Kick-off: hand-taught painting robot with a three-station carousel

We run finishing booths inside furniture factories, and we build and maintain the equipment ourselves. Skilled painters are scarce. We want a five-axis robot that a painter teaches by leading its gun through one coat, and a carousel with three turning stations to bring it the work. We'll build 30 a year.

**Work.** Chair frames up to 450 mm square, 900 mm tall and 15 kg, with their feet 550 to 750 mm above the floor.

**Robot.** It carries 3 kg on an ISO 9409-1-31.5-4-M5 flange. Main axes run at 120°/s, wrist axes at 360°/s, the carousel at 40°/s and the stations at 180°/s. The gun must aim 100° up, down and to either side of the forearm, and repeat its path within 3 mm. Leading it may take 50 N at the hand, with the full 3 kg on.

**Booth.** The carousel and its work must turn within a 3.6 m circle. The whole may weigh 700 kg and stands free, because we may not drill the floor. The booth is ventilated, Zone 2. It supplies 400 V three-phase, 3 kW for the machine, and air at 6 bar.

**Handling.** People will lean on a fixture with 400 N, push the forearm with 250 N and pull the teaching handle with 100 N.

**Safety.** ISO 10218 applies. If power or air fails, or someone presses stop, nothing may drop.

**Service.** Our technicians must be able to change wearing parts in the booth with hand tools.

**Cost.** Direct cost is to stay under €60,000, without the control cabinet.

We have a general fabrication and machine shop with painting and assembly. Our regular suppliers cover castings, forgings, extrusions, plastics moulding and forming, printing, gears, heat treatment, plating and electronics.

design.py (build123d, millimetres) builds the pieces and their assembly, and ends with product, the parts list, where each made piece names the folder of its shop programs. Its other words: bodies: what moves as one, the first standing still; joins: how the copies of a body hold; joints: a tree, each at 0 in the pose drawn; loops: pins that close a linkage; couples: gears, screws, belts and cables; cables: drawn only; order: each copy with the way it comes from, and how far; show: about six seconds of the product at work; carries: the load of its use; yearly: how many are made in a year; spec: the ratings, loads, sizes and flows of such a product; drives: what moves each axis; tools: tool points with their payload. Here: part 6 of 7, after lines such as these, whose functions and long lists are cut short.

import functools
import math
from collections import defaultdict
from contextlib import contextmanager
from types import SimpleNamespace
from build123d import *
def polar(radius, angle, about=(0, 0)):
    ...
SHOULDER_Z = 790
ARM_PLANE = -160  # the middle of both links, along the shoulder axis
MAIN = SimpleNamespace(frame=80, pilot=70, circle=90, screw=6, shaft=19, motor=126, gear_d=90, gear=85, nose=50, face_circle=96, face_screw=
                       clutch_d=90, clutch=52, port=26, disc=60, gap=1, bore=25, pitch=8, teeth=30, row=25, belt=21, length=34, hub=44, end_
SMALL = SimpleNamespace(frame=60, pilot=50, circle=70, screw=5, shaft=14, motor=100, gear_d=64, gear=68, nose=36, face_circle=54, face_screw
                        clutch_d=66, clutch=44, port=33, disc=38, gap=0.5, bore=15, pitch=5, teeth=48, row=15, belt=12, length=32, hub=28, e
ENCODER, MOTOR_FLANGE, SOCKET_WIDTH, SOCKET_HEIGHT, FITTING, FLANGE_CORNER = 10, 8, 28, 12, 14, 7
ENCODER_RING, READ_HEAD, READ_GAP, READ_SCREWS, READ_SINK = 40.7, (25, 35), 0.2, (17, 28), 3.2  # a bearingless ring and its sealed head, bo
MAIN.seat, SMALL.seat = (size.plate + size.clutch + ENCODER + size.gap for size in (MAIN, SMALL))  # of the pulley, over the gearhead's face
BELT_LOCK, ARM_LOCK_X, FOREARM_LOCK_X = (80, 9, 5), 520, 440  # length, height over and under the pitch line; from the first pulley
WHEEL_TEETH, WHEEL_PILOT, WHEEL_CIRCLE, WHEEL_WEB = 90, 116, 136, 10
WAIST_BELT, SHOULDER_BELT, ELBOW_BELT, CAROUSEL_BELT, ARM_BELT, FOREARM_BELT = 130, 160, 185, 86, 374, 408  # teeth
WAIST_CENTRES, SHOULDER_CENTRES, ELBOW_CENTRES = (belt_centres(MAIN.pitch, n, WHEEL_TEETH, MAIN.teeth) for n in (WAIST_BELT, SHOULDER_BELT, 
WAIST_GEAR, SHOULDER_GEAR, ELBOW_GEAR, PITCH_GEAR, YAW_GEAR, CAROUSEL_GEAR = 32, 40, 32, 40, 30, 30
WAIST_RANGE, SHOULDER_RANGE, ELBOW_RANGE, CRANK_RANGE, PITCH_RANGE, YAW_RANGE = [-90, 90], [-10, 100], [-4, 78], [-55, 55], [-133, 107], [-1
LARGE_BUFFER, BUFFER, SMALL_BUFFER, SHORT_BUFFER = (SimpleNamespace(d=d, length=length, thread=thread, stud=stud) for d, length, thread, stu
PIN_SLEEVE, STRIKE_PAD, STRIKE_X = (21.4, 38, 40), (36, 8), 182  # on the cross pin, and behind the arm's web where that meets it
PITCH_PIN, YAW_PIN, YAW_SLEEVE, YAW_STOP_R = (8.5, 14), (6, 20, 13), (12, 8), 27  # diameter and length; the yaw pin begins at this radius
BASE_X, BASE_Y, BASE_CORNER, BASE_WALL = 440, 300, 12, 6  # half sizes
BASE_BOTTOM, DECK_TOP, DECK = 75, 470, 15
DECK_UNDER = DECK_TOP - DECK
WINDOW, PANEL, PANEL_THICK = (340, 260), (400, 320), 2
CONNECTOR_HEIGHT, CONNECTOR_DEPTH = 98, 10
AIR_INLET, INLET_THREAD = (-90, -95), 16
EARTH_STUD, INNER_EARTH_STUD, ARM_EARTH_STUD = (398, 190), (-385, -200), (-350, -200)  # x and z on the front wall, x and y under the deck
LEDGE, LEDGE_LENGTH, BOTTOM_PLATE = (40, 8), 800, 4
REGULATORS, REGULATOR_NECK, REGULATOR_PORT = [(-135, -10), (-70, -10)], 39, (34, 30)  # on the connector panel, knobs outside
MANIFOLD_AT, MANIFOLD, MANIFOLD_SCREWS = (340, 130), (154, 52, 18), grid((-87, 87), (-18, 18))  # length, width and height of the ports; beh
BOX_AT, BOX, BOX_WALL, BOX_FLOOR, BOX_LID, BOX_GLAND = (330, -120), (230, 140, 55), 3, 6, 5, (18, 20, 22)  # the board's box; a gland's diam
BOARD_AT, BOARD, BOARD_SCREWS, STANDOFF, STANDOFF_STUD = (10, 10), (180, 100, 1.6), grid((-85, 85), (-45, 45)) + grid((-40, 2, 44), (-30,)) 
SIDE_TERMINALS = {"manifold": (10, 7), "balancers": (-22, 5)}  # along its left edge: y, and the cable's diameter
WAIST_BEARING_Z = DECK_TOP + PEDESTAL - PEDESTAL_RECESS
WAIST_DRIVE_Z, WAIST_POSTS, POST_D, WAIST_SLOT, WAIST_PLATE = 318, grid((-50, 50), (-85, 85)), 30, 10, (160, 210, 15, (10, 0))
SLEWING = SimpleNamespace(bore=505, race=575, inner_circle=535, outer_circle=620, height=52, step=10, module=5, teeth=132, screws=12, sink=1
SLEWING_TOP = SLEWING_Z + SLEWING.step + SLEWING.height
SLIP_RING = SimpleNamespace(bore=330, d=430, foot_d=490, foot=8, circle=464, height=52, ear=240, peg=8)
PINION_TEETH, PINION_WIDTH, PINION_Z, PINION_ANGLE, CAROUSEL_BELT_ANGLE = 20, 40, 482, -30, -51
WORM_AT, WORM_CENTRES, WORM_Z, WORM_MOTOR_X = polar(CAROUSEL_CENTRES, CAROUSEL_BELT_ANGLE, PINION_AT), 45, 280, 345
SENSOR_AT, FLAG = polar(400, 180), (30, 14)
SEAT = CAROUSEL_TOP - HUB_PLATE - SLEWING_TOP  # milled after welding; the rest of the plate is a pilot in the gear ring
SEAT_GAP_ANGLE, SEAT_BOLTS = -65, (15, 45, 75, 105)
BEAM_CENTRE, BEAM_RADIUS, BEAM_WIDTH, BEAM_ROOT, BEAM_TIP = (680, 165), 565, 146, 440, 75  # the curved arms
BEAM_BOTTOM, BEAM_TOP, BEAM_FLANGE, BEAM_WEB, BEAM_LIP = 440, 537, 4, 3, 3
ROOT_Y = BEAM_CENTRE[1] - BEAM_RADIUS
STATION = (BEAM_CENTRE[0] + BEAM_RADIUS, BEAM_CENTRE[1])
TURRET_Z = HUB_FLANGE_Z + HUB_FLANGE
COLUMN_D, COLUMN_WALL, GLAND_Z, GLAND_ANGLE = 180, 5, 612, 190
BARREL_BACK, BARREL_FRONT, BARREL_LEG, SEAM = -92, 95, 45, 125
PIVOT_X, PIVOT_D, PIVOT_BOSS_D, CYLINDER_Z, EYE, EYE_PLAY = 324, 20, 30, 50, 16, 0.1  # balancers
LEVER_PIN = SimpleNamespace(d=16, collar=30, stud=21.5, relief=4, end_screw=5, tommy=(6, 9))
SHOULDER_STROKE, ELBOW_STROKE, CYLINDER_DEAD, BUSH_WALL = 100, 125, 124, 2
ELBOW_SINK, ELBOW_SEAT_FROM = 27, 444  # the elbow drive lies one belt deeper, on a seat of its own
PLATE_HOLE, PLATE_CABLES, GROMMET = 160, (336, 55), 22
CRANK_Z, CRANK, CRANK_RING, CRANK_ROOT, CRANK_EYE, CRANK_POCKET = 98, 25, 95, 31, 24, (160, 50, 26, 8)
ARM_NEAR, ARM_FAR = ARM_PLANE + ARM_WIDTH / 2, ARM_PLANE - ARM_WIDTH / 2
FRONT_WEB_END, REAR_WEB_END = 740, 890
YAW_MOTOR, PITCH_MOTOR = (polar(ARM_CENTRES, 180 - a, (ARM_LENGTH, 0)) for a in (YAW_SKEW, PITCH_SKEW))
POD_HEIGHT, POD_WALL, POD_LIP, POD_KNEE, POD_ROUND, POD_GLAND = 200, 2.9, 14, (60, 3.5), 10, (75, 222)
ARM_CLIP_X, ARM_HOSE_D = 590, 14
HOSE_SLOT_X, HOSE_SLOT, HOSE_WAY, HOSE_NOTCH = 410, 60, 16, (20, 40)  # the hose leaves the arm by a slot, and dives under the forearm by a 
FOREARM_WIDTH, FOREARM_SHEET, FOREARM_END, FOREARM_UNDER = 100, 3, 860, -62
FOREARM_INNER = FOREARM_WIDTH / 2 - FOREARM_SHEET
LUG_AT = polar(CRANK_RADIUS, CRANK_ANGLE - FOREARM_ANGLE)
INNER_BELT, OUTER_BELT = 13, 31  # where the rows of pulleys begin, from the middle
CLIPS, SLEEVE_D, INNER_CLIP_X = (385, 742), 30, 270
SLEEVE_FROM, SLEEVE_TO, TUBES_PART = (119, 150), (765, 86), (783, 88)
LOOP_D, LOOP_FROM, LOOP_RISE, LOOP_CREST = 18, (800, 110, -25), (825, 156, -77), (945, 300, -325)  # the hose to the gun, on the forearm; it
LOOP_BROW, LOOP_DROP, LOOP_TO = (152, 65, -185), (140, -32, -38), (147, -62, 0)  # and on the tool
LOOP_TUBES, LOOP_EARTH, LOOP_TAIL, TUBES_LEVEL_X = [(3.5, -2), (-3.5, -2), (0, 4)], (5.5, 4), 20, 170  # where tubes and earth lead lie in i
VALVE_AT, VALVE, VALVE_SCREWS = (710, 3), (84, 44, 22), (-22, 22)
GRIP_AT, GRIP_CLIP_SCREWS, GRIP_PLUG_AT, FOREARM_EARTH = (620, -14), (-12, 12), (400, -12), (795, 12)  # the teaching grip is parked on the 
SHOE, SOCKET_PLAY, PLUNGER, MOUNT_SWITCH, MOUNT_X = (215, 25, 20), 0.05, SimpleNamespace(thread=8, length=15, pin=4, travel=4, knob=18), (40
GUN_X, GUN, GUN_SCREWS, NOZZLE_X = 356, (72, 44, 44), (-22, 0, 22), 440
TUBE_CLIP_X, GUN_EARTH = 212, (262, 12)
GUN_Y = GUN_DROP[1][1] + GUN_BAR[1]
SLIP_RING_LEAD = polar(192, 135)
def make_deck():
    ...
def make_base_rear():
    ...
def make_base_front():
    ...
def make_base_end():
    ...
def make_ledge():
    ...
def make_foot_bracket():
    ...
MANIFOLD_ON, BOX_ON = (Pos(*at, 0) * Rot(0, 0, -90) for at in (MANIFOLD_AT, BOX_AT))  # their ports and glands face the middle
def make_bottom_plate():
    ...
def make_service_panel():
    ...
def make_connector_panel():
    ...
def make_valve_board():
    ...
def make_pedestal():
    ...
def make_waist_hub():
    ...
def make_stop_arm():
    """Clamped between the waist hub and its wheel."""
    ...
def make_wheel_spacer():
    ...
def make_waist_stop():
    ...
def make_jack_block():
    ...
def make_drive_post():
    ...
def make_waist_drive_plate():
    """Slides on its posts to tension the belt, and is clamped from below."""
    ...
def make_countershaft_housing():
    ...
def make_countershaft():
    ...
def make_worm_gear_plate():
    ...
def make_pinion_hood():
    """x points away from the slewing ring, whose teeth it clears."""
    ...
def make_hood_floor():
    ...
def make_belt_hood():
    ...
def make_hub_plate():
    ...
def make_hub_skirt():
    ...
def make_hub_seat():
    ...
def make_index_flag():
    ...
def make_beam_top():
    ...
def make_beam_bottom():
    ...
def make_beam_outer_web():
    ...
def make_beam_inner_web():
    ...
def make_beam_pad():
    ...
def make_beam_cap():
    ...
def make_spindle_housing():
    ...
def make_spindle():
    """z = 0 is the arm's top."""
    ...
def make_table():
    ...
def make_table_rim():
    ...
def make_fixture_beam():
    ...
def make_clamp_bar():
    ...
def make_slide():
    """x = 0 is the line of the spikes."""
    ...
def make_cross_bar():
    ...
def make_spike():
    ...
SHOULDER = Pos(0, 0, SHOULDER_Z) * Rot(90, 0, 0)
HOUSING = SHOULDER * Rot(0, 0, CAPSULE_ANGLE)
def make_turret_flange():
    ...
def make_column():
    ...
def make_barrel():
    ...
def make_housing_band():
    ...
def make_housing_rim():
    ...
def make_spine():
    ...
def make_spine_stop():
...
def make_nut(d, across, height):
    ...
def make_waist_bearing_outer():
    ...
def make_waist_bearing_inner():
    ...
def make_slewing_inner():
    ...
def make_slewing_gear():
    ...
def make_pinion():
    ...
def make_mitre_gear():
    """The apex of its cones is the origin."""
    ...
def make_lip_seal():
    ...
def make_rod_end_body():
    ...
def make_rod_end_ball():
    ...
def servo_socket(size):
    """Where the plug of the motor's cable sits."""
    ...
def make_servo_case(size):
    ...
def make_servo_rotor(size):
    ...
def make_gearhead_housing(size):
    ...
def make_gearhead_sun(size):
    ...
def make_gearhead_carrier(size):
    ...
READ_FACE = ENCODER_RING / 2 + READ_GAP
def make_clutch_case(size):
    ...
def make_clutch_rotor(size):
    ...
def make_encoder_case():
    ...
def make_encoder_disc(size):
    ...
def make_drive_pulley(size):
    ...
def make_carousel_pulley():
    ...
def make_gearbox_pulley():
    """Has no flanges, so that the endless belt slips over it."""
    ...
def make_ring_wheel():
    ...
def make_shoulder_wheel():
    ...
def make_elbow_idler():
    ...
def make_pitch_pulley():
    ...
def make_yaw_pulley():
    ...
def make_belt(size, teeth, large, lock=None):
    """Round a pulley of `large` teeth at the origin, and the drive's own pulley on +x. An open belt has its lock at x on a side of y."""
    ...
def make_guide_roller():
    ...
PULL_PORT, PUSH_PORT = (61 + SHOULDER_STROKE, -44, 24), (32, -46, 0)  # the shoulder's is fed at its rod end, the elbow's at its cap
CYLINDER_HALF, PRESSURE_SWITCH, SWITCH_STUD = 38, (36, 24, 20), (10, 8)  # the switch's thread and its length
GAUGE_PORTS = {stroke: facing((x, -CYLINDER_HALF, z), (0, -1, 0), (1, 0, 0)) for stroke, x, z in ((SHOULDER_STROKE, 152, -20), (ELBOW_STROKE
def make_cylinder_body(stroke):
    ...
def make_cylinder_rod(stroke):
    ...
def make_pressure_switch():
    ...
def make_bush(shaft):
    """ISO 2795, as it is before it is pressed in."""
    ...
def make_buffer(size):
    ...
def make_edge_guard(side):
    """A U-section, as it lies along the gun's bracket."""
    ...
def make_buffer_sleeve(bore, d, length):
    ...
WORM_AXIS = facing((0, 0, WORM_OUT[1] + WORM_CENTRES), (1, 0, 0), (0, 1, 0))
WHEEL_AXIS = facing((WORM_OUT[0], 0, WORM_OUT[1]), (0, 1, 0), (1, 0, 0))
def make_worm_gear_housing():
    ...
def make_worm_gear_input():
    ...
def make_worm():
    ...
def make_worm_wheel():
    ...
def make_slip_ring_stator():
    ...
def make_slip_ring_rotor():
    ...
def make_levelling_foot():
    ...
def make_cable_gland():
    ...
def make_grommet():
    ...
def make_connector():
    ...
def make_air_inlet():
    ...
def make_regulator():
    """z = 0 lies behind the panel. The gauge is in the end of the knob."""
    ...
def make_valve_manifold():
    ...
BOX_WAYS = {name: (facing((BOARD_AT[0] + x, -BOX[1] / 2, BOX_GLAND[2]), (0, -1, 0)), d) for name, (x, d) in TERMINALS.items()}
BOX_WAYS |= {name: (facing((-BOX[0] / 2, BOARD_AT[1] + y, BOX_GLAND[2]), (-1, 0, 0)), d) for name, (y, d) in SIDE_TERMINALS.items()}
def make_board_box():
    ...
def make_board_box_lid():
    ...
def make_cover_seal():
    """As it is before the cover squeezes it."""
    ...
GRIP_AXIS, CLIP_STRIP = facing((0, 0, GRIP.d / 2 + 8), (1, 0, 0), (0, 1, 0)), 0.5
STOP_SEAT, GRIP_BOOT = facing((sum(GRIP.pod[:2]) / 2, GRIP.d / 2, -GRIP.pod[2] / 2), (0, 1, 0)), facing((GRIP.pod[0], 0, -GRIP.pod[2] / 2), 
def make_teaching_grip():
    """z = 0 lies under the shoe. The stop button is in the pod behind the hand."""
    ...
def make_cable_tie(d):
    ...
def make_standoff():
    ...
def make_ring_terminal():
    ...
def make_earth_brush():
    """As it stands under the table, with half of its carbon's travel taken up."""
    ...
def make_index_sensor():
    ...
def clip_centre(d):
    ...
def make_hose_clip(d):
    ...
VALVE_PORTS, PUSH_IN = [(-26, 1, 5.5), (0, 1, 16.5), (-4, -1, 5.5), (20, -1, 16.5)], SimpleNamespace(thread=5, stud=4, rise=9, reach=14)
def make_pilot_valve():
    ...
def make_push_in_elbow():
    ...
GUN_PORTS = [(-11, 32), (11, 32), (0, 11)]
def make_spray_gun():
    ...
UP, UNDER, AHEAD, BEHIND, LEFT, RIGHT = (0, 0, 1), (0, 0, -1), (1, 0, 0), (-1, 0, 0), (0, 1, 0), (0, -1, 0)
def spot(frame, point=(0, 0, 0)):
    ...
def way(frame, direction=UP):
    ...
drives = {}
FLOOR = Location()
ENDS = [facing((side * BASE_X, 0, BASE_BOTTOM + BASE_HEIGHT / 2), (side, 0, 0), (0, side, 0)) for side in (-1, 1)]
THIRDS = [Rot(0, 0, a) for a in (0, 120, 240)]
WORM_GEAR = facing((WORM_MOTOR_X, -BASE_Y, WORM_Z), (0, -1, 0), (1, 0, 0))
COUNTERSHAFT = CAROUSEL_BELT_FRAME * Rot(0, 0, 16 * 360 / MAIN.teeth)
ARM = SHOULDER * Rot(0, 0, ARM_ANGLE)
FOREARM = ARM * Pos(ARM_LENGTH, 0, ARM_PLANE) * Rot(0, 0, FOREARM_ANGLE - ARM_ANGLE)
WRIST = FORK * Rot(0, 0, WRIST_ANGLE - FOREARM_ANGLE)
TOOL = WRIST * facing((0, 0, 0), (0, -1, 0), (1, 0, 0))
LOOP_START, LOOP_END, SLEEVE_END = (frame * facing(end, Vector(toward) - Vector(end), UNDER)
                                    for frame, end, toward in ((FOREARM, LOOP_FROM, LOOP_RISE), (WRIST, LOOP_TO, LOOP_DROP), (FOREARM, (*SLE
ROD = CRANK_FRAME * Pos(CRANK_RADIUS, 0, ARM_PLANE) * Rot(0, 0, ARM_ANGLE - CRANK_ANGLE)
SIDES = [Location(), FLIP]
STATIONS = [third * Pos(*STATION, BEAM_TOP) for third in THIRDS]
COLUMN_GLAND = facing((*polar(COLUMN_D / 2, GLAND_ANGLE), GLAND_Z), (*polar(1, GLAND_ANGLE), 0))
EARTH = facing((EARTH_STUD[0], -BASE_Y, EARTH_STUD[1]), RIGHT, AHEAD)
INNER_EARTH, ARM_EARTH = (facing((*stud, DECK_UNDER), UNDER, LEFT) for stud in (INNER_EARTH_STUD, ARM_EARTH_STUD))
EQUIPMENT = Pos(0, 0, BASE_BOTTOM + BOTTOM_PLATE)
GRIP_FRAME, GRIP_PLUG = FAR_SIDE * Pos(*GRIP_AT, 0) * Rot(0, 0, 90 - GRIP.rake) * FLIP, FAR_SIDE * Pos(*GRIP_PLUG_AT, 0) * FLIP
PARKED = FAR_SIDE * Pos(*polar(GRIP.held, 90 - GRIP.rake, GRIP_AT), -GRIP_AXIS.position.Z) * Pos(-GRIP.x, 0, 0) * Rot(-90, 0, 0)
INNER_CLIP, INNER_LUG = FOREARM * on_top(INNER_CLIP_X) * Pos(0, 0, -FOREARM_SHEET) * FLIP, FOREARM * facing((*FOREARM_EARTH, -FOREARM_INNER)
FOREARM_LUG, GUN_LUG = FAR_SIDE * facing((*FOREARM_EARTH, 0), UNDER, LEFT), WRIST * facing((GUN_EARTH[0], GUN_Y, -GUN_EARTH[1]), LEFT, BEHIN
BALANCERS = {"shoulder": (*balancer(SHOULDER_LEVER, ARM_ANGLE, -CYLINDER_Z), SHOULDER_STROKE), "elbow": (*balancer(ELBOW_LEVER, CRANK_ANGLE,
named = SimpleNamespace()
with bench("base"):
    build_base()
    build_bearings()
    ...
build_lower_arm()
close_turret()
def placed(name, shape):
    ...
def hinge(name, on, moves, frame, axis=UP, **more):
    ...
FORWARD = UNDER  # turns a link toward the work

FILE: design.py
joints = [
    hinge("waist", "base", "turret", Pos(0, 0, WAIST_BEARING_Z), range=WAIST_RANGE),
    hinge("shoulder", "turret", "lower arm", SHOULDER, FORWARD, range=SHOULDER_RANGE, after={"elbow": 45, "waist": 40, "pitch": 60}),  # leaning right forward, the forearm hangs between two carousel arms
    hinge("elbow", "lower arm", "forearm", FOREARM, range=ELBOW_RANGE, after={"shoulder": 35}),  # 40 to 122 degrees between the links, where the cross pin's sleeve nears the lower arm
    # the crank's buffers also keep the forearm between 78 degrees down and 36 up, which a range can't say
    hinge("pitch", "forearm", "wrist", WRIST, range=PITCH_RANGE, after={"elbow": 40}),
    hinge("yaw", "wrist", "tool", TOOL * Pos(0, 0, 45), range=YAW_RANGE),
    # pitched down, the gun's bracket yaws toward the fork. The control keeps the yaw within these limits, in teaching by engaging the clutches; just beyond them the bracket's edge guards are the buffers
    #   pitch   above -28   -35   -45   -60   -75   -90   -103   -133
    #   yaw           120   100    78    52    36    22     13      3   each way
    hinge("carousel", "base", "carousel", Pos(0, 0, SLEWING_TOP)),
    *[hinge(f"spindle {k + 1}", "carousel", f"station {k + 1}", station) for k, station in enumerate(STATIONS)],
    hinge("crank", "turret", "crank", SHOULDER * Pos(0, 0, CRANK_Z)),
    hinge("rod", "crank", "rod", ROD),
    hinge("yaw shaft", "wrist", "yaw shaft", WRIST),
    *[hinge(f"{axis} idler", "lower arm", f"{axis} idler", FOREARM * side * Pos(0, 0, OUTER_BELT), UP if axis == "pitch" else UNDER) for axis, side in zip(("pitch", "yaw"), SIDES)],
    *[hinge(f"{axis} {part}", d.on, f"{axis} {part}", d.frame * Pos(0, 0, z)) for axis, d in drives.items() for part, z in (("drive", 0), ("rotor", -100))],
    hinge("countershaft", "base", "countershaft", COUNTERSHAFT * Pos(0, 0, 60)),
    hinge("carousel drive", "base", "carousel drive", WORM_GEAR * WHEEL_AXIS),
    hinge("carousel worm", "base", "carousel worm", WORM_GEAR * WORM_AXIS),
    hinge("carousel rotor", "base", "carousel rotor", WORM_GEAR),
]
loops = [{"between": ["rod", "forearm"], "at": spot(FOREARM, (*LUG_AT, 0)), "axis": way(FOREARM)}]
for link, (eye, rod_eye, length, stroke) in BALANCERS.items():
    drawn = length - CYLINDER_DEAD - stroke
    joints += [hinge(f"{link} cylinder", "turret", f"{link} cylinder", eye),
               {"name": f"{link} piston", "type": "slide", "on": f"{link} cylinder", "moves": f"{link} piston", "at": spot(eye, (60, 0, 0)), "axis": way(eye, AHEAD), "range": [-drawn, stroke - drawn]}]
    loops.append({"between": [f"{link} piston", "lower arm" if link == "shoulder" else "crank"], "at": spot(rod_eye), "axis": way(rod_eye)})


def belted(follows, drive, wheel, driver, belt):
    return {"follows": follows, "drive": drive, "between": [wheel, driver], "belt": belt}


# Each couple is given for its own axis. The elbow also turns the pitch and yaw belts, and the pitch the mitre gears; the control adds these in
couples = [
    belted("waist drive", "waist", drives["waist"].pulley, named.waist_wheel, "Waist belt-1"),
    belted("shoulder drive", "shoulder", drives["shoulder"].pulley, "Shoulder wheel-1", "Shoulder belt-1"),
    belted("elbow drive", "crank", drives["elbow"].pulley, named.crank_wheel, "Elbow belt-1"),
    belted("pitch idler", "pitch", "Elbow idler-1", "Pitch pulley-1", "Forearm belt-1"),
    belted("pitch drive", "pitch idler", drives["pitch"].pulley, "Elbow idler-1", "Arm belt-1"),
    {"follows": "yaw shaft", "drive": "yaw", "ratio": 1, "between": [named.yaw_gear, named.tool_gear]},
    belted("yaw idler", "yaw shaft", "Elbow idler-2", "Yaw pulley-1", "Forearm belt-2"),
    belted("yaw drive", "yaw idler", drives["yaw"].pulley, "Elbow idler-2", "Arm belt-2"),
    *[{"follows": f"{axis} rotor", "drive": f"{axis} drive", "ratio": d.gear, "between": d.gearhead[1:], "unit": True} for axis, d in drives.items()],
    {"follows": "countershaft", "drive": "carousel", "ratio": -SLEWING.teeth / PINION_TEETH, "between": ["Pinion-1", "Slewing ring gear-1"]},
    belted("carousel drive", "countershaft", named.worm_pulley, named.counter_pulley, "Carousel belt-1"),
    {"follows": "carousel worm", "drive": "carousel drive", "ratio": CAROUSEL_GEAR, "between": named.worm_gear[2:], "unit": True},
    {"follows": "carousel rotor", "drive": "carousel worm", "ratio": 1, "between": named.worm_gear[1:3], "unit": True},
]


# ---- Cables and hoses
def run(d, finish, *legs, sweep=5):
    """A cable through corners that are rounded to three diameters or more, and up to sweep. A leg is (body, frame, corner, corner, ...)."""
    corners = [(body, Vector(*spot(frame, point))) for body, frame, *points in legs for point in points]
    spans = [b[1] - a[1] for a, b in zip(corners, corners[1:])]
    ways = [span.normalized() for span in spans]
    tangents = [0, *(math.tan(math.radians(a.get_angle(b)) / 2) for a, b in zip(ways, ways[1:])), 0]
    room = [span.length / max(a + b, 1e-6) for span, a, b in zip(spans, tangents, tangents[1:])]
    through = [(*corners[0], ways[0])]
    for k, (body, corner) in enumerate(corners[1:-1]):
        before, after, tangent = ways[k], ways[k + 1], tangents[k + 1]
        radius = min(sweep * d, 0.97 * room[k], 0.97 * room[k + 1])
        if tangent > 0.01:
            middle = corner + (after - before).normalized() * radius * (math.hypot(1, tangent) - 1)
            through += [(body, corner - before * radius * tangent, before), *[(body, middle, (before + after).normalized())] * (tangent > 0.3), (body, corner + after * radius * tangent, after)]
        else:
            through.append((body, corner, after))
    through.append((*corners[-1], ways[-1]))
    return {"d": d, "finish": finish, "through": [[body, [round(v, 2) for v in point], [round(v, 4) for v in heading]] for body, point, heading in through]}


SERVO, SIGNAL, AIR, SHEATH, HOSE, EARTH_LEAD = "orange plastic", "violet plastic", "#2f9bdc plastic", "black rubber", "#8b8c90 plastic", "#b7bd3a plastic"
PLUG_X, PORT_X, PORT_Z = CONNECTOR_DEPTH - PANEL_THICK - BASE_X, MANIFOLD_AT[0] - MANIFOLD[1] / 2, BASE_BOTTOM + BOTTOM_PLATE + MANIFOLD[2]
TRUNK, TRUNK_MOUTH = (22, 4), (-90, -60, 200)
HOOD_X = -BASE_X - PANEL_THICK - CONNECTOR_HEIGHT
HANGING = 60  # what hangs free bends as widely as it can


def in_base(*corners):
    return "base", FLOOR, *corners


def from_plug(y, z, turn_x, *corners):
    return in_base((PLUG_X, y, z), (turn_x, y, z), *corners)


def from_manifold(y, *corners):
    return in_base((PORT_X, y, PORT_Z), (PORT_X - 34, y, PORT_Z), *corners)


def from_board(way):
    """From a terminal, straight out through its gland."""
    gland, _ = BOX_WAYS[way]
    inside = (BOX[0] - BOARD[0]) / 2 + BOARD_AT[0] if way in SIDE_TERMINALS else (BOX[1] - BOARD[1]) / 2 + BOARD_AT[1]
    return "base", EQUIPMENT * BOX_ON * gland, (0, 0, -inside - 2), (0, 0, BOX_GLAND[1] + 18)


def at_regulator(k, *heights):
    """Points plumb over (or under) a regulator's port, so far from it."""
    reach, depth = REGULATOR_PORT
    return "base", ENDS[0] * Pos(*REGULATORS[k], -depth), *[(0, h + math.copysign(reach, sum(heights)), 0) for h in heights]


def into_trunk(side, up):
    x, y, z = TRUNK_MOUTH
    return in_base((x - 45, y - 26 + side, z + up), (x, y + side, z + up))


def up_the_waist(lane, foot, layer=0):
    """Up through the hollow waist, where it twists, and along the capsule's lower flank; a layer lies so far over the first."""
    x, y = layer - 12, lane - 24
    return in_base((x, y, foot)), ("turret", FLOOR, (x, y, TURRET_Z + 14), (x, lane, TURRET_Z + 68), (x, lane, SHOULDER_Z - 112 + layer)), ("turret", HOUSING, (50, 112 - layer, -lane), (270, 86 - layer, -lane))


def in_turret(*corners):
    return "turret", HOUSING, *corners


def through_plate(dx, dy, top):
    return [(PLATE_CABLES[0] + dx, PLATE_CABLES[1] + dy, z) for z in (SEAM - 30, top)]


def in_arm(*corners):
    return "lower arm", ARM, *corners


def on_forearm(*corners):
    return "forearm", FOREARM, *corners


def on_cylinder(link, *corners):
    return f"{link} cylinder", BALANCERS[link][0], *corners


def at_switch(link, side, *reaches):
    """Points in line behind a pressure switch, whose plug takes two cables."""
    eye, _, _, stroke = BALANCERS[link]
    return f"{link} cylinder", eye * GAUGE_PORTS[stroke], *[(-PRESSURE_SWITCH[0] / 2 - reach, side, PRESSURE_SWITCH[2] / 2) for reach in reaches]


def at_encoder(axis, side, *reaches):
    """Points in line beside a read head; the bus comes in at one end of it, and goes on from the other."""
    d = drives[axis]
    return d.on, d.case, *[(-READ_FACE - 8, side * (READ_HEAD[1] / 2 + reach), d.size.plate + d.size.clutch + ENCODER / 2) for reach in reaches]


def from_trunk(dx, dy, depth, *corners):
    x, y = POD_GLAND[0] + dx, POD_GLAND[1] + dy
    return in_arm((x, y, ARM_FAR - 18), (x, y, ARM_FAR - depth), *corners)


def valve_port(k):
    x, side, z = VALVE_PORTS[k]
    return VALVE_AT[0] + x + PUSH_IN.reach, VALVE_AT[1] + side * (VALVE[1] / 2 + PUSH_IN.rise), FOREARM_WIDTH / 2 + z


def clipped(x):
    return tuple((on_top(x) * Pos(0, 0, clip_centre(SLEEVE_D))).position)


def into_loop(place):
    """Points in line with the gun's hose, up to its tie on the forearm."""
    return "forearm", LOOP_START, (*place, -LOOP_TAIL), (*place, 0)


def from_loop(place):
    return "tool", LOOP_END, (*place, 0), (*place, -LOOP_TAIL)


def station_cable(third):
    gap = [(*polar(r, SEAT_GAP_ANGLE), z) for r, z in ((SLIP_RING.d / 2, 514), (262, SLEWING_TOP + SEAT / 2), (455, SLEWING_TOP + SEAT / 2))]
    beam = [(*polar(BEAM_RADIUS, a, BEAM_CENTRE), 502) for a in (-84, -72, -60, -48, -36)]
    socket = [(STATION[0] - 32, STATION[1] - y, BEAM_TOP - BEAM_FLANGE - 31) for y in (225, 186)]
    return run(12, SERVO, ("carousel", third, *gap, (290, ROOT_Y - 6, SLEWING_TOP + SEAT / 2), (390, ROOT_Y, 502), *beam, *socket))


def drive_levels(size, face):
    """The heights of a drive's air port, encoder and motor socket, from that of its gearhead's face."""
    return face + size.plate + size.port, face + size.plate + size.clutch + ENCODER / 2, face - size.gear + servo_socket(size)[1]


CLUTCH_Z, ENCODER_Z, SOCKET_Z = drive_levels(MAIN, SEAM)
ELBOW_CLUTCH_Z, ELBOW_ENCODER_Z, ELBOW_SOCKET_Z = drive_levels(MAIN, SEAM - ELBOW_SINK)
WAIST_CLUTCH_Z, WAIST_ENCODER_Z, WAIST_SOCKET_Z = drive_levels(MAIN, WAIST_DRIVE_Z)
PITCH_CLUTCH_Z, PITCH_ENCODER_Z, PITCH_SOCKET_Z = drive_levels(SMALL, PITCH_FACE)
YAW_CLUTCH_Z, YAW_ENCODER_Z, YAW_SOCKET_Z = drive_levels(SMALL, YAW_FACE)
HOSE_Y, HOSE_Z = ARM_CLIP_AT[1] - clip_centre(ARM_HOSE_D), ARM_CLIP_AT[2]
SHEATH_END, TUBE_CLIP_Y = (335, 30, 0), GUN_Y + clip_centre(ARM_HOSE_D)

# Supply. The cabinet (400 V three-phase, 3 kVA, left out) holds the isolator, the fuses, six servo drives, the 48 V 30 A and 24 V 10 A supplies, the safety relay,
#   a key switch for AUTO and TEACH, and the air's filter and shut-off valve. Its two-channel stop circuit (stop buttons on the cabinet, the fence and the teaching grip; in AUTO the gate switch too)
#   cuts the torque of all nine drives, drops the brakes, shuts the gun valve and takes the supply off both clutch valves: the springs engage all five clutches, and the brakes hold the links.
#   AUTO: no supply reaches the clutch valves. The drives start on the cabinet's button, with the gate shut, both spools home and the clutch line empty.
#   TEACH: the teacher takes the key in with him, and the gate may stand open. The five arm drives stay torque-off and braked, whatever the grip and the clutches do.
#     Carousel and spindles have torque, and the gun valve its supply, only while both enabling lines are live; their drives then hold them to a safe 250 mm/s at the work.
#     Letting go of the grip or squeezing it stops all of these and engages the clutches, and starts nothing.
#   Upper connector: three modules of 6 x 16 A for the motors, 12 x 10 A for their brakes (24 V 0.5 A), 20 screened for their two-wire encoders and the spindles' signals,
#     and 2 x 40 A for the spindles' supply. One hybrid cable a motor carries power, brake and motor encoder:
#     waist, shoulder, elbow, carousel   400 V 750 W, 2.5 A, 7.5 A peak, 1.5 mm2, d 10
#     pitch, yaw                         400 V 200 W, 0.8 A, 2.4 A peak, 0.5 mm2, d 6, in the black trunk to the lower arm
#     three spindles, drives built in    48 V 400 W, 10 A, 20 A peak, one at a time; with two torque-off lines, a CAN pair and earth: 6 mm2, d 14 to the slip ring, and 4 mm2, d 12 along each arm
#       the cabinet's 25 A fuse lies under the 30 A that the slip ring, and the 4 mm2 shut in an arm, can carry
#   Earth: the connector's, 6 mm2, goes to a stud of its own under the deck, and each motor cable has an earth core.
#     From a second stud a lead of 4 mm2 runs through trunk and elbow hose to a stud in the forearm's side, and a lead from that stud's outer end to the gun's bar; the paint hose is antistatic.
#     The earth ring earths each gearmotor and the spindle housing that is screwed to it, and a brush in the housing bears on the table, which carries the work
#   Lower connector, d 11: 24 V 2 A, the stop and enabling lines and signals, to the valve board in its sealed box. This fuses the 24 V and feeds
#     the manifold, d 7: gun and dump valves, and the two clutch valves (2 W each); back come both spool monitors and the switches on supply and clutch line
#     the balancers' pressure switches, d 5
#     the carousel's index sensor, d 5
#     the five joint encoders (60 mA each), on one RS-485 bus, d 5 and d 4. The control counts their turns; with the clutches engaged, the motors' multi-turn encoders keep the count while the power is off
#     the teaching grip, d 7 in the trunk and d 5 beyond, 12 cores: trigger, record, both channels of the stop button and of the enabling switch, and the mount switch's supply
#   Each clutch valve is fed from its own output of the safety relay through, in series: the grip's enabling contact and the mount switch, which is made only with the grip home on its spigot
#     (from here the enabling line goes back to the relay), and the pressure switches on both balancers, which are made only within 0.3 bar of the set pressure. Either valve alone vents the clutches.
#   Air, 6 bar: inlet, manifold, a regulator for each balancer, and a hose-burst valve in each cylinder's port; the gun valve pilots the gun's trigger valve.
#   Cables are tied to the walls that they follow, with slack between, and have plugs at the motors; the ties inside and the plugs aren't drawn
cables = [
    run(10, SERVO, from_plug(-46, 352, -390, (-390, -46, WAIST_SOCKET_Z), (-WAIST_CENTRES - 14, -46, WAIST_SOCKET_Z))),
    run(10, SERVO, from_plug(-60, 352, -390, (-390, -60, 235), (-170, -64, 235)), *up_the_waist(66, 235), in_turret((308, 82, -66), (345, 46, SOCKET_Z - 6), (SHOULDER_CENTRES - 14, 46, SOCKET_Z - 6))),
    run(10, SERVO, from_plug(-74, 352, -390, (-390, -74, 220), (-150, -78, 220)), *up_the_waist(42, 220), in_turret((360, 76, -42), (425, 62, ELBOW_SOCKET_Z + 6), (450, 46, ELBOW_SOCKET_Z + 3), (ELBOW_CENTRES - 14, 46, ELBOW_SOCKET_Z + 3))),
    run(10, SERVO, from_plug(-90, 352, -390, (-390, -90, WORM_Z), (-300, -212, WORM_Z), (WORM_MOTOR_X - MAIN.frame / 2 - SOCKET_HEIGHT, -212, WORM_Z))),
    run(14, SERVO, from_plug(-48, 369, -375, (-375, SLIP_RING_LEAD[1], 369), (*SLIP_RING_LEAD, 369), (*SLIP_RING_LEAD, DECK_TOP)), sweep=4),
    run(5, EARTH_LEAD, from_plug(-116, 360, INNER_EARTH_STUD[0], (INNER_EARTH_STUD[0], -116, DECK_UNDER - 3)), ("base", INNER_EARTH, (24, 0, 3))),
    run(4, EARTH_LEAD, ("base", ARM_EARTH, (24, 0, 3), (70, 0, 3)), in_base((ARM_EARTH_STUD[0], -130, 230), (-230, -112, 200)), into_trunk(8, 4)),
    *[station_cable(third) for third in THIRDS],
    # the trunk to the wrist drives, and its tails at both ends
    run(16, SHEATH, in_base(TRUNK_MOUTH, (*TRUNK, TRUNK_MOUTH[2])), ("turret", FLOOR, (*TRUNK, TURRET_Z), (*TRUNK, GLAND_Z)), ("turret", COLUMN_GLAND, (0, 0, 70)),
        ("turret", FLOOR, (-218, 30, 702), (-325, 45, 692), (-318, -78, 660), (-190, -68, 655)), ("lower arm", FLOOR, (-205, 75, 650)), in_arm((*POD_GLAND, ARM_FAR + 85), (*POD_GLAND, ARM_FAR - 18))),
    *[run(6, SERVO, from_plug(y, 369, -372, (-372, y, 200)), into_trunk(side, 0)) for y, side in ((-86, 4), (-97, -4))],
    *[run(4, AIR, from_manifold(y, (x, y, PORT_Z), (x, -95, 160)), into_trunk(side, -5)) for y, x, side in ((112, -176, -2), (100, -162, 2))],
    run(7, SIGNAL, from_board("arm"), in_base((-100, -186, 130), (-205, -150, 215), (-185, -112, 210)), into_trunk(0, 5)),
    run(6, SERVO, from_trunk(4, 0, 45, (76, 178, PITCH_SOCKET_Z), (77, PITCH_MOTOR[1] + 19, PITCH_SOCKET_Z))),
    run(6, SERVO, from_trunk(-4, 0, 45, (40, 160, YAW_SOCKET_Z + 25), (30, YAW_MOTOR[1] + 1, YAW_SOCKET_Z), (YAW_MOTOR[0] - 42, YAW_MOTOR[1] + 1, YAW_SOCKET_Z))),
    run(4, AIR, from_trunk(-2, -4, 40, (6, 120, ARM_FAR - 40), (6, 15, ARM_FAR - 40), (6, 15, YAW_CLUTCH_Z), (YAW_MOTOR[0] - SMALL.clutch_d / 2 - FITTING, 15, YAW_CLUTCH_Z))),

    run(4, AIR, in_arm((YAW_MOTOR[0] - 41, YAW_MOTOR[1] + 7, YAW_CLUTCH_Z), (YAW_MOTOR[0] - 41, 48, YAW_CLUTCH_Z), (68, 90, PITCH_CLUTCH_Z), (PITCH_MOTOR[0] - 42, PITCH_MOTOR[1], PITCH_CLUTCH_Z))),
    run(4, SIGNAL, from_trunk(2, -4, 34, (17, 120, ARM_FAR - 34), (17, 2, ARM_FAR - 34), (17, 2, YAW_ENCODER_Z)), at_encoder("yaw", 1, 28, 0)),
    run(4, SIGNAL, at_encoder("yaw", -1, 0, 28), in_arm((168, 64, YAW_ENCODER_Z), (168, 64, PITCH_ENCODER_Z)), at_encoder("pitch", -1, 28, 0)),
    run(4, AIR, from_trunk(0, 4, 50, (-8, 130, ARM_FAR - 65), (-8, -8, ARM_FAR - 65), (-8, -8, ARM_FAR - 35))),
    run(5, SIGNAL, from_trunk(-4, 4, 42, (-16, 130, ARM_FAR - 58), (-12, -8, ARM_FAR - 58), (-12, -8, ARM_FAR - 35))),
    run(4, EARTH_LEAD, from_trunk(4, 4, 58, (0, 130, ARM_FAR - 72), (-4, -10, ARM_FAR - 72), (-4, -10, ARM_FAR - 35))),
    # valve board, sensor and joint encoders
    run(11, "grey plastic", from_board("cabinet"), in_base((100, -112, 101), (-320, -112, 101), (-380, -90, 170), (PLUG_X, -90, 170))),
    run(7, "grey plastic", from_board("manifold"), in_base((MANIFOLD_AT[0] + 36, 72, 124), (MANIFOLD_AT[0] + 36, MANIFOLD_AT[1] - 13, 124))),
    run(5, "grey plastic", from_board("sensor"), in_base((150, -134, 84), (-360, -134, 84), (*SENSOR_AT, 100), (*SENSOR_AT, DECK_TOP - 30))),
    run(5, SIGNAL, from_board("encoders"), in_base((-150, -150, 110), (-150, -135, WAIST_ENCODER_Z), (-190, -44, WAIST_ENCODER_Z)), at_encoder("waist", 1, 26, 0)),
    run(5, SIGNAL, at_encoder("waist", -1, 0, 26), in_base((-165, 44, WAIST_ENCODER_Z), (-165, 35, 270), (-70, -7, 270)), *up_the_waist(17, 270),
        in_turret((356, 47, -17), (356, 47, 50), *through_plate(0, -4.5, SEAM + 22), (326, 50.5, ENCODER_Z)), at_encoder("shoulder", 1, 33, 0)),
    run(5, SIGNAL, at_encoder("shoulder", -1, 0, 20), in_turret((322, -40, ENCODER_Z), (322, -51, ELBOW_ENCODER_Z - 6)), at_encoder("elbow", -1, 33, 0)),
    # the balancers' pressure switches, one behind the other
    run(5, "grey plastic", from_board("balancers"), in_base((240, 40, 130), (120, 23, 250)), *up_the_waist(47, 250, 10), in_turret((340, 68, -47), (340, 58, -78)), at_switch("shoulder", -5, 120, 0)),
    run(5, "grey plastic", at_switch("shoulder", 5, 0, 110), in_turret((372, 68, -60), (376, 62, 0), (376, 62, 71)), at_switch("elbow", 0, 30, 0)),
    # the teaching grip, whose coiled lead reaches to the gun, and the gun's earth; the coils aren't drawn
    run(5, SIGNAL, on_forearm(SHEATH_END, (*GRIP_PLUG_AT, -6), (*GRIP_PLUG_AT, 12 - FOREARM_WIDTH / 2))),
    run(4, EARTH_LEAD, on_forearm(SHEATH_END, (440, FOREARM_EARTH[1], -6), (560, FOREARM_EARTH[1], 3 - FOREARM_INNER)), ("forearm", INNER_LUG, (24, 0, 3))),
    run(6, SHEATH, ("forearm", GRIP_PLUG * GRIP_AXIS, (0, 0, 28), (0, 0, 44)), ("forearm", PARKED * GRIP_BOOT, (0, 0, 30), (0, 0, 14))),
    run(4, SHEATH, ("forearm", PARKED, (MOUNT_X, 0, 0), (MOUNT_X, 0, SHOE[2]))),
    run(3, SHEATH, ("forearm", FOREARM_LUG, (24, 0, 3), (62, 0, 3)), into_loop(LOOP_EARTH)),
    run(3, SHEATH, from_loop(LOOP_EARTH), ("tool", WRIST, (LOOP_TO[0] + 4, GUN_Y + 8, -15), (TUBE_CLIP_X + 14, GUN_Y + 5, -15)), ("tool", GUN_LUG, (24, 0, 3))),
    # air to the balancers and the clutches
    run(10, AIR, in_base((16 - PANEL_THICK - BASE_X, -AIR_INLET[0], 170), (-360, -AIR_INLET[0], 170), (-230, 245, PORT_Z), (MANIFOLD_AT[0], 245, PORT_Z), (MANIFOLD_AT[0], MANIFOLD_AT[1] + MANIFOLD[0] / 2, PORT_Z))),
    *[run(6, AIR, from_manifold(y, (-300, y, PORT_Z)), at_regulator(k, -120, 0)) for k, y in enumerate((190, 176))],
    run(6, AIR, at_regulator(0, 0, 21), in_base((-90, 135, 310), (-60, 30, 310)), *up_the_waist(54, 310), in_turret((330, 78, -54)),
        on_cylinder("shoulder", (-6, *PULL_PORT[1:]), (PULL_PORT[0] - 14, *PULL_PORT[1:]))),
    run(6, AIR, at_regulator(1, 0, 21), in_base((-150, 68, 310), (-70, 8, 330)), *up_the_waist(32, 330), in_turret((364, 74, -32), (364, 74, CYLINDER_Z)), on_cylinder("elbow", (PUSH_PORT[0], PUSH_PORT[1] - 33, 0), PUSH_PORT)),
    run(6, AIR, from_manifold(155, (-190, 155, PORT_Z), (-180, -54, 260), (-180, -54, WAIST_CLUTCH_Z), (6 - WAIST_CENTRES, -54, WAIST_CLUTCH_Z))),
    run(6, AIR, from_manifold(141, (-88, 141, PORT_Z), (-88, 0, 290)), *up_the_waist(24, 290), in_turret((354, 62, -24), (354, 62, 40), *through_plate(-3, 3, CLUTCH_Z), (SHOULDER_CENTRES - 6, 54, CLUTCH_Z))),
    run(6, AIR, in_turret((SHOULDER_CENTRES + 6, 54, CLUTCH_Z), (SHOULDER_CENTRES + 30, 54, CLUTCH_Z), (ELBOW_CENTRES - 28, 54, ELBOW_CLUTCH_Z), (ELBOW_CENTRES - 6, 54, ELBOW_CLUTCH_Z))),
    # pilot air, the grip's cable and the earth up the lower arm, in a bow close to the elbow's axle that opens with the elbow; paint and spray air from overhead, along the forearm to the valve and the gun
    run(ARM_HOSE_D, SHEATH, in_arm((-8, -8, ARM_FAR - 35), (-8, -8, ARM_PLANE - 8), (45, -94, ARM_PLANE), (260, -40, ARM_PLANE - 12), (HOSE_SLOT_X - 55, -38, HOSE_Z), (HOSE_SLOT_X + 45, HOSE_Y, HOSE_Z), (ARM_CLIP_X + 25, HOSE_Y, HOSE_Z), (FRONT_WEB_END - 55, HOSE_Y, ARM_PLANE)),
        on_forearm((26, -26, 0), (26, 62, 0), (170, 50, 0)), ("forearm", INNER_CLIP, *[(x, 0, clip_centre(ARM_HOSE_D)) for x in (-45, 15)]), on_forearm(SHEATH_END)),
    run(4, AIR, on_forearm(SHEATH_END, (440, VALVE_AT[1], 6), (600, VALVE_AT[1], 35), (*VALVE_AT, 35), (*VALVE_AT, FOREARM_WIDTH / 2))),
    # the overhead hose hangs from a swinging boom of the booth, not from the base
    run(18, HOSE, in_base((118, 255, 2042), (90, 255, 1915)), on_forearm((305, 225, -95), (215, 85, -95), (165, -5, -95), (20, 5, -100), (22, 134, -36), (*SLEEVE_FROM, 0)), sweep=HANGING),
    run(SLEEVE_D, SHEATH, on_forearm((*SLEEVE_FROM, 0), (200, 164, 0), clipped(CLIPS[0] - 45), clipped(CLIPS[0] + 45), clipped(CLIPS[1] - 45), clipped(CLIPS[1] + 20))),
    *[run(6, finish, on_forearm((*SLEEVE_TO, z), (*TUBES_PART, z), (reach - 22, SLEEVE_TO[1] + 20, 58 + z), (reach, 60, valve_port(k)[2] + 9), (reach - 20, valve_port(k)[1] - 4, valve_port(k)[2] + 8), (770, *valve_port(k)[1:]), valve_port(k)))
      for k, finish, z, reach in ((2, SHEATH, -4, 826), (3, AIR, 4, 842))],
    *[run(6, finish, on_forearm(valve_port(k), (752, *valve_port(k)[1:]), (782 - 2 * z, 70, 66 + z)), into_loop(place)) for k, finish, z, place in ((0, SHEATH, -3, LOOP_TUBES[0]), (1, AIR, 3, LOOP_TUBES[1]))],
    run(6, AIR, on_forearm((*SLEEVE_TO, -8), (*TUBES_PART, -6)), ("forearm", LOOP_START, (*LOOP_TUBES[2], 0))),
    run(LOOP_D, HOSE, on_forearm(LOOP_FROM, LOOP_RISE, LOOP_CREST), ("tool", WRIST, LOOP_BROW, LOOP_DROP, LOOP_TO), sweep=HANGING),
    *[run(6, finish, from_loop(place), ("tool", WRIST, (TUBES_LEVEL_X + up, TUBE_CLIP_Y + up, y / 3), (TUBE_CLIP_X + 25, TUBE_CLIP_Y + up, y / 3), (275, GUN_Y + z, y), (GUN_X - GUN[0] / 2 - 12, GUN_Y + z, y)))
      for (y, z), finish, place, up in zip(GUN_PORTS, (AIR, AIR, SHEATH), LOOP_TUBES, (2, 2, -4))],
    # from the connectors toward the cabinet, and the earth lead
    run(28, SHEATH, in_base((HOOD_X, -70, 360), (-740, -70, 360), (-900, -20, 14), (-1250, 140, 14)), sweep=HANGING),
    run(28, SHEATH, in_base((HOOD_X, -70, 170), (-660, -70, 170), (-800, 10, 14), (-1240, 180, 14)), sweep=HANGING),
    run(10, AIR, in_base((-BASE_X - PANEL_THICK - 16, -AIR_INLET[0], 170), (-560, -AIR_INLET[0], 170), (-720, 110, 5), (-1230, 210, 5)), sweep=HANGING),
    run(5, EARTH_LEAD, ("base", EARTH, (24, 0, 3), (120, 0, 3)), in_base((680, -300, 175), (865, -225, 3), (990, -315, 3), (1080, -350, 3), (1225, -325, 3), (1355, -360, 3)), sweep=HANGING),
]

if __name__ == "__main__":
    assembly = Compound(children=[
        *placed("Deck", make_deck()),  # Deck
        *placed("Base front", make_base_front()),  # Base front
        *placed("Base rear", make_base_rear()),  # Base rear
        *placed("Base end", make_base_end()),  # Base end
        *placed("Ledge", make_ledge()),  # Ledge
        *placed("Foot bracket", make_foot_bracket()),  # Foot bracket
        *placed("Pedestal", make_pedestal()),  # Pedestal
        *placed("Jack block", make_jack_block()),  # Jack block
        *placed("Drive post", make_drive_post()),  # Drive post
        *placed("Waist stop", make_waist_stop()),  # Waist stop
        *placed("Waist hub", make_waist_hub()),  # Waist hub
        *placed("Stop arm", make_stop_arm()),  # Stop arm
        *placed("Wheel spacer", make_wheel_spacer()),  # Wheel spacer
        *placed("Countershaft housing", make_countershaft_housing()),  # Countershaft housing
        *placed("Countershaft", make_countershaft()),  # Countershaft
        *placed("Pinion hood", make_pinion_hood()),  # Pinion hood
        *placed("Worm gear plate", make_worm_gear_plate()),  # Worm gear plate
        *placed("Hood floor", make_hood_floor()),  # Hood floor
        *placed("Belt hood", make_belt_hood()),  # Belt hood
        *placed("Hub plate", make_hub_plate()),  # Hub plate
        *placed("Hub seat", make_hub_seat()),  # Hub seat
        *placed("Index flag", make_index_flag()),  # Index flag
        *placed("Hub skirt", make_hub_skirt()),  # Hub skirt
        *placed("Spine", make_spine()),  # Spine
        *placed("Pivot boss", make_pivot_boss()),  # Pivot boss
        *placed("Spine stop", make_spine_stop()),  # Spine stop
        *placed("Elbow drive seat", make_elbow_drive_seat()),  # Elbow drive seat
        *placed("Barrel", make_barrel()),  # Barrel
        *placed("Housing band", make_housing_band()),  # Housing band
        *placed("Housing rim", make_housing_rim()),  # Housing rim
        *placed("Column", make_column()),  # Column
        *placed("Turret flange", make_turret_flange()),  # Turret flange
        *placed("Waist drive plate", make_waist_drive_plate()),  # Waist drive plate
        *placed("Bottom plate", make_bottom_plate()),  # Bottom plate
        *placed("Valve board", make_valve_board()),  # Valve board
        *placed("Connector panel", make_connector_panel()),  # Connector panel
        *placed("Service panel", make_service_panel()),  # Service panel
        *placed("Cartridge", make_cartridge()),  # Cartridge
        *placed("Shoulder shaft", make_shoulder_shaft()),  # Shoulder shaft
        *placed("Pivot pin", make_pivot_pin()),  # Pivot pin
        *placed("Crank", make_crank()),  # Crank
        *placed("Crank lug", make_crank_lug()),  # Crank lug
        *placed("Crank hub", make_crank_hub()),  # Crank hub
        *placed("Elbow lever pin", make_elbow_lever_pin()),  # Elbow lever pin
        *placed("Crank guard", make_crank_guard()),  # Crank guard
        *placed("Cross pin", make_cross_pin()),  # Cross pin
        *placed("Drive plate", make_drive_plate()),  # Drive plate
        *placed("Cover block", make_cover_block()),  # Cover block
        *placed("Back cover", make_back_cover()),  # Back cover
        *placed("Motor cap", make_motor_cap()),  # Motor cap
        *placed("Seam bar", make_seam_bar()),  # Seam bar
        *placed("Capsule cover", make_capsule_cover()),  # Capsule cover
        *placed("Arm near plate", make_arm_near_plate()),  # Arm near plate
        *placed("Arm flange", make_arm_flange()),  # Arm flange
        *placed("Shoulder hub", make_shoulder_hub()),  # Shoulder hub
        *placed("Arm lug", make_arm_lug()),  # Arm lug
        *placed("Elbow stop", make_elbow_stop()),  # Elbow stop
        *placed("Strike pad", make_strike_pad()),  # Strike pad
        *placed("Arm front web", make_arm_front_web()),  # Arm front web
        *placed("Arm rear web", make_arm_rear_web()),  # Arm rear web
        *placed("Arm far plate", make_arm_far_plate()),  # Arm far plate
        *placed("Arm hatch", make_arm_hatch()),  # Arm hatch
        *placed("Drive frame", make_drive_frame()),  # Drive frame
        *placed("Shoulder lever pin", make_shoulder_lever_pin()),  # Shoulder lever pin
        *placed("Wrist drive plate", make_wrist_drive_plate()),  # Wrist drive plate
        *placed("Gearhead cup", make_gearhead_cup()),  # Gearhead cup
        *placed("Short gearhead cup", make_short_gearhead_cup()),  # Short gearhead cup
        *placed("Wrist drive cover", make_wrist_drive_cover()),  # Wrist drive cover
        *placed("Rod tip", make_rod_tip()),  # Rod tip
        *placed("Rod lower tube", make_rod_lower_tube()),  # Rod lower tube
        *placed("Rod upper tube", make_rod_upper_tube()),  # Rod upper tube
        *placed("Rod long rung", make_rod_long_rung()),  # Rod long rung
        *placed("Rod short rung", make_rod_short_rung()),  # Rod short rung
        *placed("Rod bush", make_rod_bush()),  # Rod bush
        *placed("Forearm top", make_forearm_top()),  # Forearm top
        *placed("Forearm near side", make_forearm_near_side()),  # Forearm near side
        *placed("Elbow boss", make_elbow_boss()),  # Elbow boss
        *placed("Forearm rail", make_forearm_rail()),  # Forearm rail
        *placed("Wrist stop", make_wrist_stop()),  # Wrist stop
        *placed("Forearm far side", make_forearm_far_side()),  # Forearm far side
        *placed("Rod lug", make_rod_lug()),  # Rod lug
        *placed("Grip socket", make_grip_socket()),  # Grip socket
        *placed("Wrist drum", make_wrist_drum()),  # Wrist drum
        *placed("Bearing retainer", make_bearing_retainer()),  # Bearing retainer
        *placed("Tool shaft", make_tool_shaft()),  # Tool shaft
        *placed("Cross shaft", make_cross_shaft()),  # Cross shaft
        *placed("Wrist lid", make_wrist_lid()),  # Wrist lid
        *placed("Wrist cheek", make_wrist_cheek()),  # Wrist cheek
        *placed("Wrist disc", make_wrist_disc()),  # Wrist disc
        *placed("Forearm cover", make_forearm_cover()),  # Forearm cover
        *placed("Near belt guard", make_near_belt_guard()),  # Near belt guard
        *placed("Far belt guard", make_far_belt_guard()),  # Far belt guard
        *placed("Pulley guard", make_pulley_guard()),  # Pulley guard
        *placed("Elbow axle", make_elbow_axle()),  # Elbow axle
        *placed("Elbow cap", make_elbow_cap()),  # Elbow cap
        *placed("Rod pin", make_rod_pin()),  # Rod pin
        *placed("Gun bracket", make_gun_bracket()),  # Gun bracket
        *placed("Gun bar", make_gun_bar()),  # Gun bar
        *placed("Grip spigot", make_grip_spigot()),  # Grip spigot
        *placed("Grip shoe", make_grip_shoe()),  # Grip shoe
        *placed("Beam bottom", make_beam_bottom()),  # Beam bottom
        *placed("Beam outer web", make_beam_outer_web()),  # Beam outer web
        *placed("Beam inner web", make_beam_inner_web()),  # Beam inner web
        *placed("Beam top", make_beam_top()),  # Beam top
        *placed("Beam pad", make_beam_pad()),  # Beam pad
        *placed("Spindle housing", make_spindle_housing()),  # Spindle housing
        *placed("Spindle", make_spindle()),  # Spindle
        *placed("Table", make_table()),  # Table
        *placed("Table rim", make_table_rim()),  # Table rim
        *placed("Fixture beam", make_fixture_beam()),  # Fixture beam
        *placed("Beam cap", make_beam_cap()),  # Beam cap
        *placed("Clamp bar", make_clamp_bar()),  # Clamp bar
        *placed("Slide", make_slide()),  # Slide
        *placed("Cross bar", make_cross_bar()),  # Cross bar
        *placed("Spike", make_spike()),  # Spike
        *placed("Waist bearing outer", make_waist_bearing_outer()),  # Waist bearing outer
        *placed("Waist bearing inner", make_waist_bearing_inner()),  # Waist bearing inner
        *placed("Slewing ring inner", make_slewing_inner()),  # Slewing ring inner
        *placed("Slewing ring gear", make_slewing_gear()),  # Slewing ring gear
        *placed("Slip ring stator", make_slip_ring_stator()),  # Slip ring stator
        *placed("Slip ring rotor", make_slip_ring_rotor()),  # Slip ring rotor
        *placed("Index sensor", make_index_sensor()),  # Index sensor
        *placed("Cable gland", make_cable_gland()),  # Cable gland
        *placed("Ring terminal", make_ring_terminal()),  # Ring terminal
        *placed("Earth brush", make_earth_brush()),  # Earth brush
        *placed("Buffer", make_buffer(BUFFER)),  # Buffer
        *placed("Large buffer", make_buffer(LARGE_BUFFER)),  # Large buffer
        *placed("Small buffer", make_buffer(SMALL_BUFFER)),  # Small buffer
        *placed("Short buffer", make_buffer(SHORT_BUFFER)),  # Short buffer
        *placed("Near edge guard", make_edge_guard(1)),  # Near edge guard
        *placed("Far edge guard", make_edge_guard(-1)),  # Far edge guard
        *placed("Pin sleeve", make_buffer_sleeve(*PIN_SLEEVE)),  # Pin sleeve
        *placed("Stop sleeve", make_buffer_sleeve(4.2, *YAW_SLEEVE)),  # Stop sleeve
        *placed("Pinion", make_pinion()),  # Pinion
        *placed("Carousel pulley", make_carousel_pulley()),  # Carousel pulley
        *placed("Gearbox pulley", make_gearbox_pulley()),  # Gearbox pulley
        *placed("Worm gear housing", make_worm_gear_housing()),  # Worm gear housing
        *placed("Worm gear input", make_worm_gear_input()),  # Worm gear input
        *placed("Worm", make_worm()),  # Worm
        *placed("Worm wheel", make_worm_wheel()),  # Worm wheel
        *placed("Main servo case", make_servo_case(MAIN)),  # Main servo case
        *placed("Main servo rotor", make_servo_rotor(MAIN)),  # Main servo rotor
        *placed("Carousel belt", make_belt(MAIN, CAROUSEL_BELT, MAIN.teeth)),  # Carousel belt
        *placed("Ring wheel", make_ring_wheel()),  # Ring wheel
        *placed("Gearhead 32 housing", make_gearhead_housing(MAIN)),  # Gearhead 32 housing
        *placed("Gearhead 32 sun", make_gearhead_sun(MAIN)),  # Gearhead 32 sun
        *placed("Gearhead 32 carrier", make_gearhead_carrier(MAIN)),  # Gearhead 32 carrier
        *placed("Main clutch case", make_clutch_case(MAIN)),  # Main clutch case
        *placed("Main clutch rotor", make_clutch_rotor(MAIN)),  # Main clutch rotor
        *placed("Main encoder case", make_encoder_case()),  # Main encoder case
        *placed("Main encoder disc", make_encoder_disc(MAIN)),  # Main encoder disc
        *placed("Main drive pulley", make_drive_pulley(MAIN)),  # Main drive pulley
        *placed("Waist belt", make_belt(MAIN, WAIST_BELT, WHEEL_TEETH)),  # Waist belt
        *placed("Regulator", make_regulator()),  # Regulator
        *placed("Panel nut", make_nut(REGULATOR_NECK, 46, 8)),  # Panel nut
        *placed("Valve manifold", make_valve_manifold()),  # Valve manifold
        *placed("Board box", make_board_box()),  # Board box
        *placed("Board box lid", make_board_box_lid()),  # Board box lid
        *placed("Standoff", make_standoff()),  # Standoff
        *placed("Air inlet", make_air_inlet()),  # Air inlet
        *placed("Bulkhead nut", make_nut(INLET_THREAD, 21, 5)),  # Bulkhead nut
        *placed("Connector", make_connector()),  # Connector
        *placed("Levelling foot", make_levelling_foot()),  # Levelling foot
        *placed("Lip seal", make_lip_seal()),  # Lip seal
        *placed("Cylinder 100 body", make_cylinder_body(SHOULDER_STROKE)),  # Cylinder 100 body
        *placed("Cylinder 100 rod", make_cylinder_rod(SHOULDER_STROKE)),  # Cylinder 100 rod
        *placed("Bush 20", make_bush(PIVOT_D)),  # Bush 20
        *placed("Bush 16", make_bush(LEVER_PIN.d)),  # Bush 16
        *placed("Cylinder 125 body", make_cylinder_body(ELBOW_STROKE)),  # Cylinder 125 body
        *placed("Cylinder 125 rod", make_cylinder_rod(ELBOW_STROKE)),  # Cylinder 125 rod
        *placed("Pressure switch", make_pressure_switch()),  # Pressure switch
        *placed("Grommet", make_grommet()),  # Grommet
        *placed("Cover seal", make_cover_seal()),  # Cover seal
        *placed("Gearhead 40 housing", make_gearhead_housing(MAIN)),  # Gearhead 40 housing
        *placed("Gearhead 40 sun", make_gearhead_sun(MAIN)),  # Gearhead 40 sun
        *placed("Gearhead 40 carrier", make_gearhead_carrier(MAIN)),  # Gearhead 40 carrier
        *placed("Elbow belt", make_belt(MAIN, ELBOW_BELT, WHEEL_TEETH)),  # Elbow belt
        *placed("Shoulder wheel", make_shoulder_wheel()),  # Shoulder wheel
        *placed("Shoulder belt", make_belt(MAIN, SHOULDER_BELT, WHEEL_TEETH)),  # Shoulder belt
        *placed("Gearhead 30 housing", make_gearhead_housing(SMALL)),  # Gearhead 30 housing
        *placed("Gearhead 30 sun", make_gearhead_sun(SMALL)),  # Gearhead 30 sun
        *placed("Gearhead 30 carrier", make_gearhead_carrier(SMALL)),  # Gearhead 30 carrier
        *placed("Wrist gearhead 40 housing", make_gearhead_housing(SMALL)),  # Wrist gearhead 40 housing
        *placed("Wrist gearhead 40 sun", make_gearhead_sun(SMALL)),  # Wrist gearhead 40 sun
        *placed("Wrist gearhead 40 carrier", make_gearhead_carrier(SMALL)),  # Wrist gearhead 40 carrier
        *placed("Wrist clutch case", make_clutch_case(SMALL)),  # Wrist clutch case
        *placed("Wrist clutch rotor", make_clutch_rotor(SMALL)),  # Wrist clutch rotor
        *placed("Wrist servo case", make_servo_case(SMALL)),  # Wrist servo case
        *placed("Wrist servo rotor", make_servo_rotor(SMALL)),  # Wrist servo rotor
        *placed("Wrist encoder case", make_encoder_case()),  # Wrist encoder case
        *placed("Wrist encoder disc", make_encoder_disc(SMALL)),  # Wrist encoder disc
        *placed("Wrist drive pulley", make_drive_pulley(SMALL)),  # Wrist drive pulley
        *placed("Small hose clip", make_hose_clip(ARM_HOSE_D)),  # Small hose clip
        *placed("Rod end body", make_rod_end_body()),  # Rod end body
        *placed("Rod end ball", make_rod_end_ball()),  # Rod end ball
        *placed("Guide roller", make_guide_roller()),  # Guide roller
        *placed("Mitre gear", make_mitre_gear()),  # Mitre gear
        *placed("Pitch pulley", make_pitch_pulley()),  # Pitch pulley
        *placed("Yaw pulley", make_yaw_pulley()),  # Yaw pulley
        *placed("Elbow idler", make_elbow_idler()),  # Elbow idler
        *placed("Forearm belt", make_belt(SMALL, FOREARM_BELT, SMALL.teeth, (FOREARM_LOCK_X, 1))),  # Forearm belt
        *placed("Arm belt", make_belt(SMALL, ARM_BELT, SMALL.teeth, (ARM_LOCK_X, -1))),  # Arm belt
        *placed("Spray gun", make_spray_gun()),  # Spray gun
        *placed("Tube clip", make_hose_clip(ARM_HOSE_D)),  # Tube clip
        *placed("Pilot valve", make_pilot_valve()),  # Pilot valve
        *placed("Push-in elbow", make_push_in_elbow()),  # Push-in elbow
        *placed("Hose clip", make_hose_clip(SLEEVE_D)),  # Hose clip
        *placed("Cable tie", make_cable_tie(LOOP_D)),  # Cable tie
        *placed("Teaching grip", make_teaching_grip()),  # Teaching grip
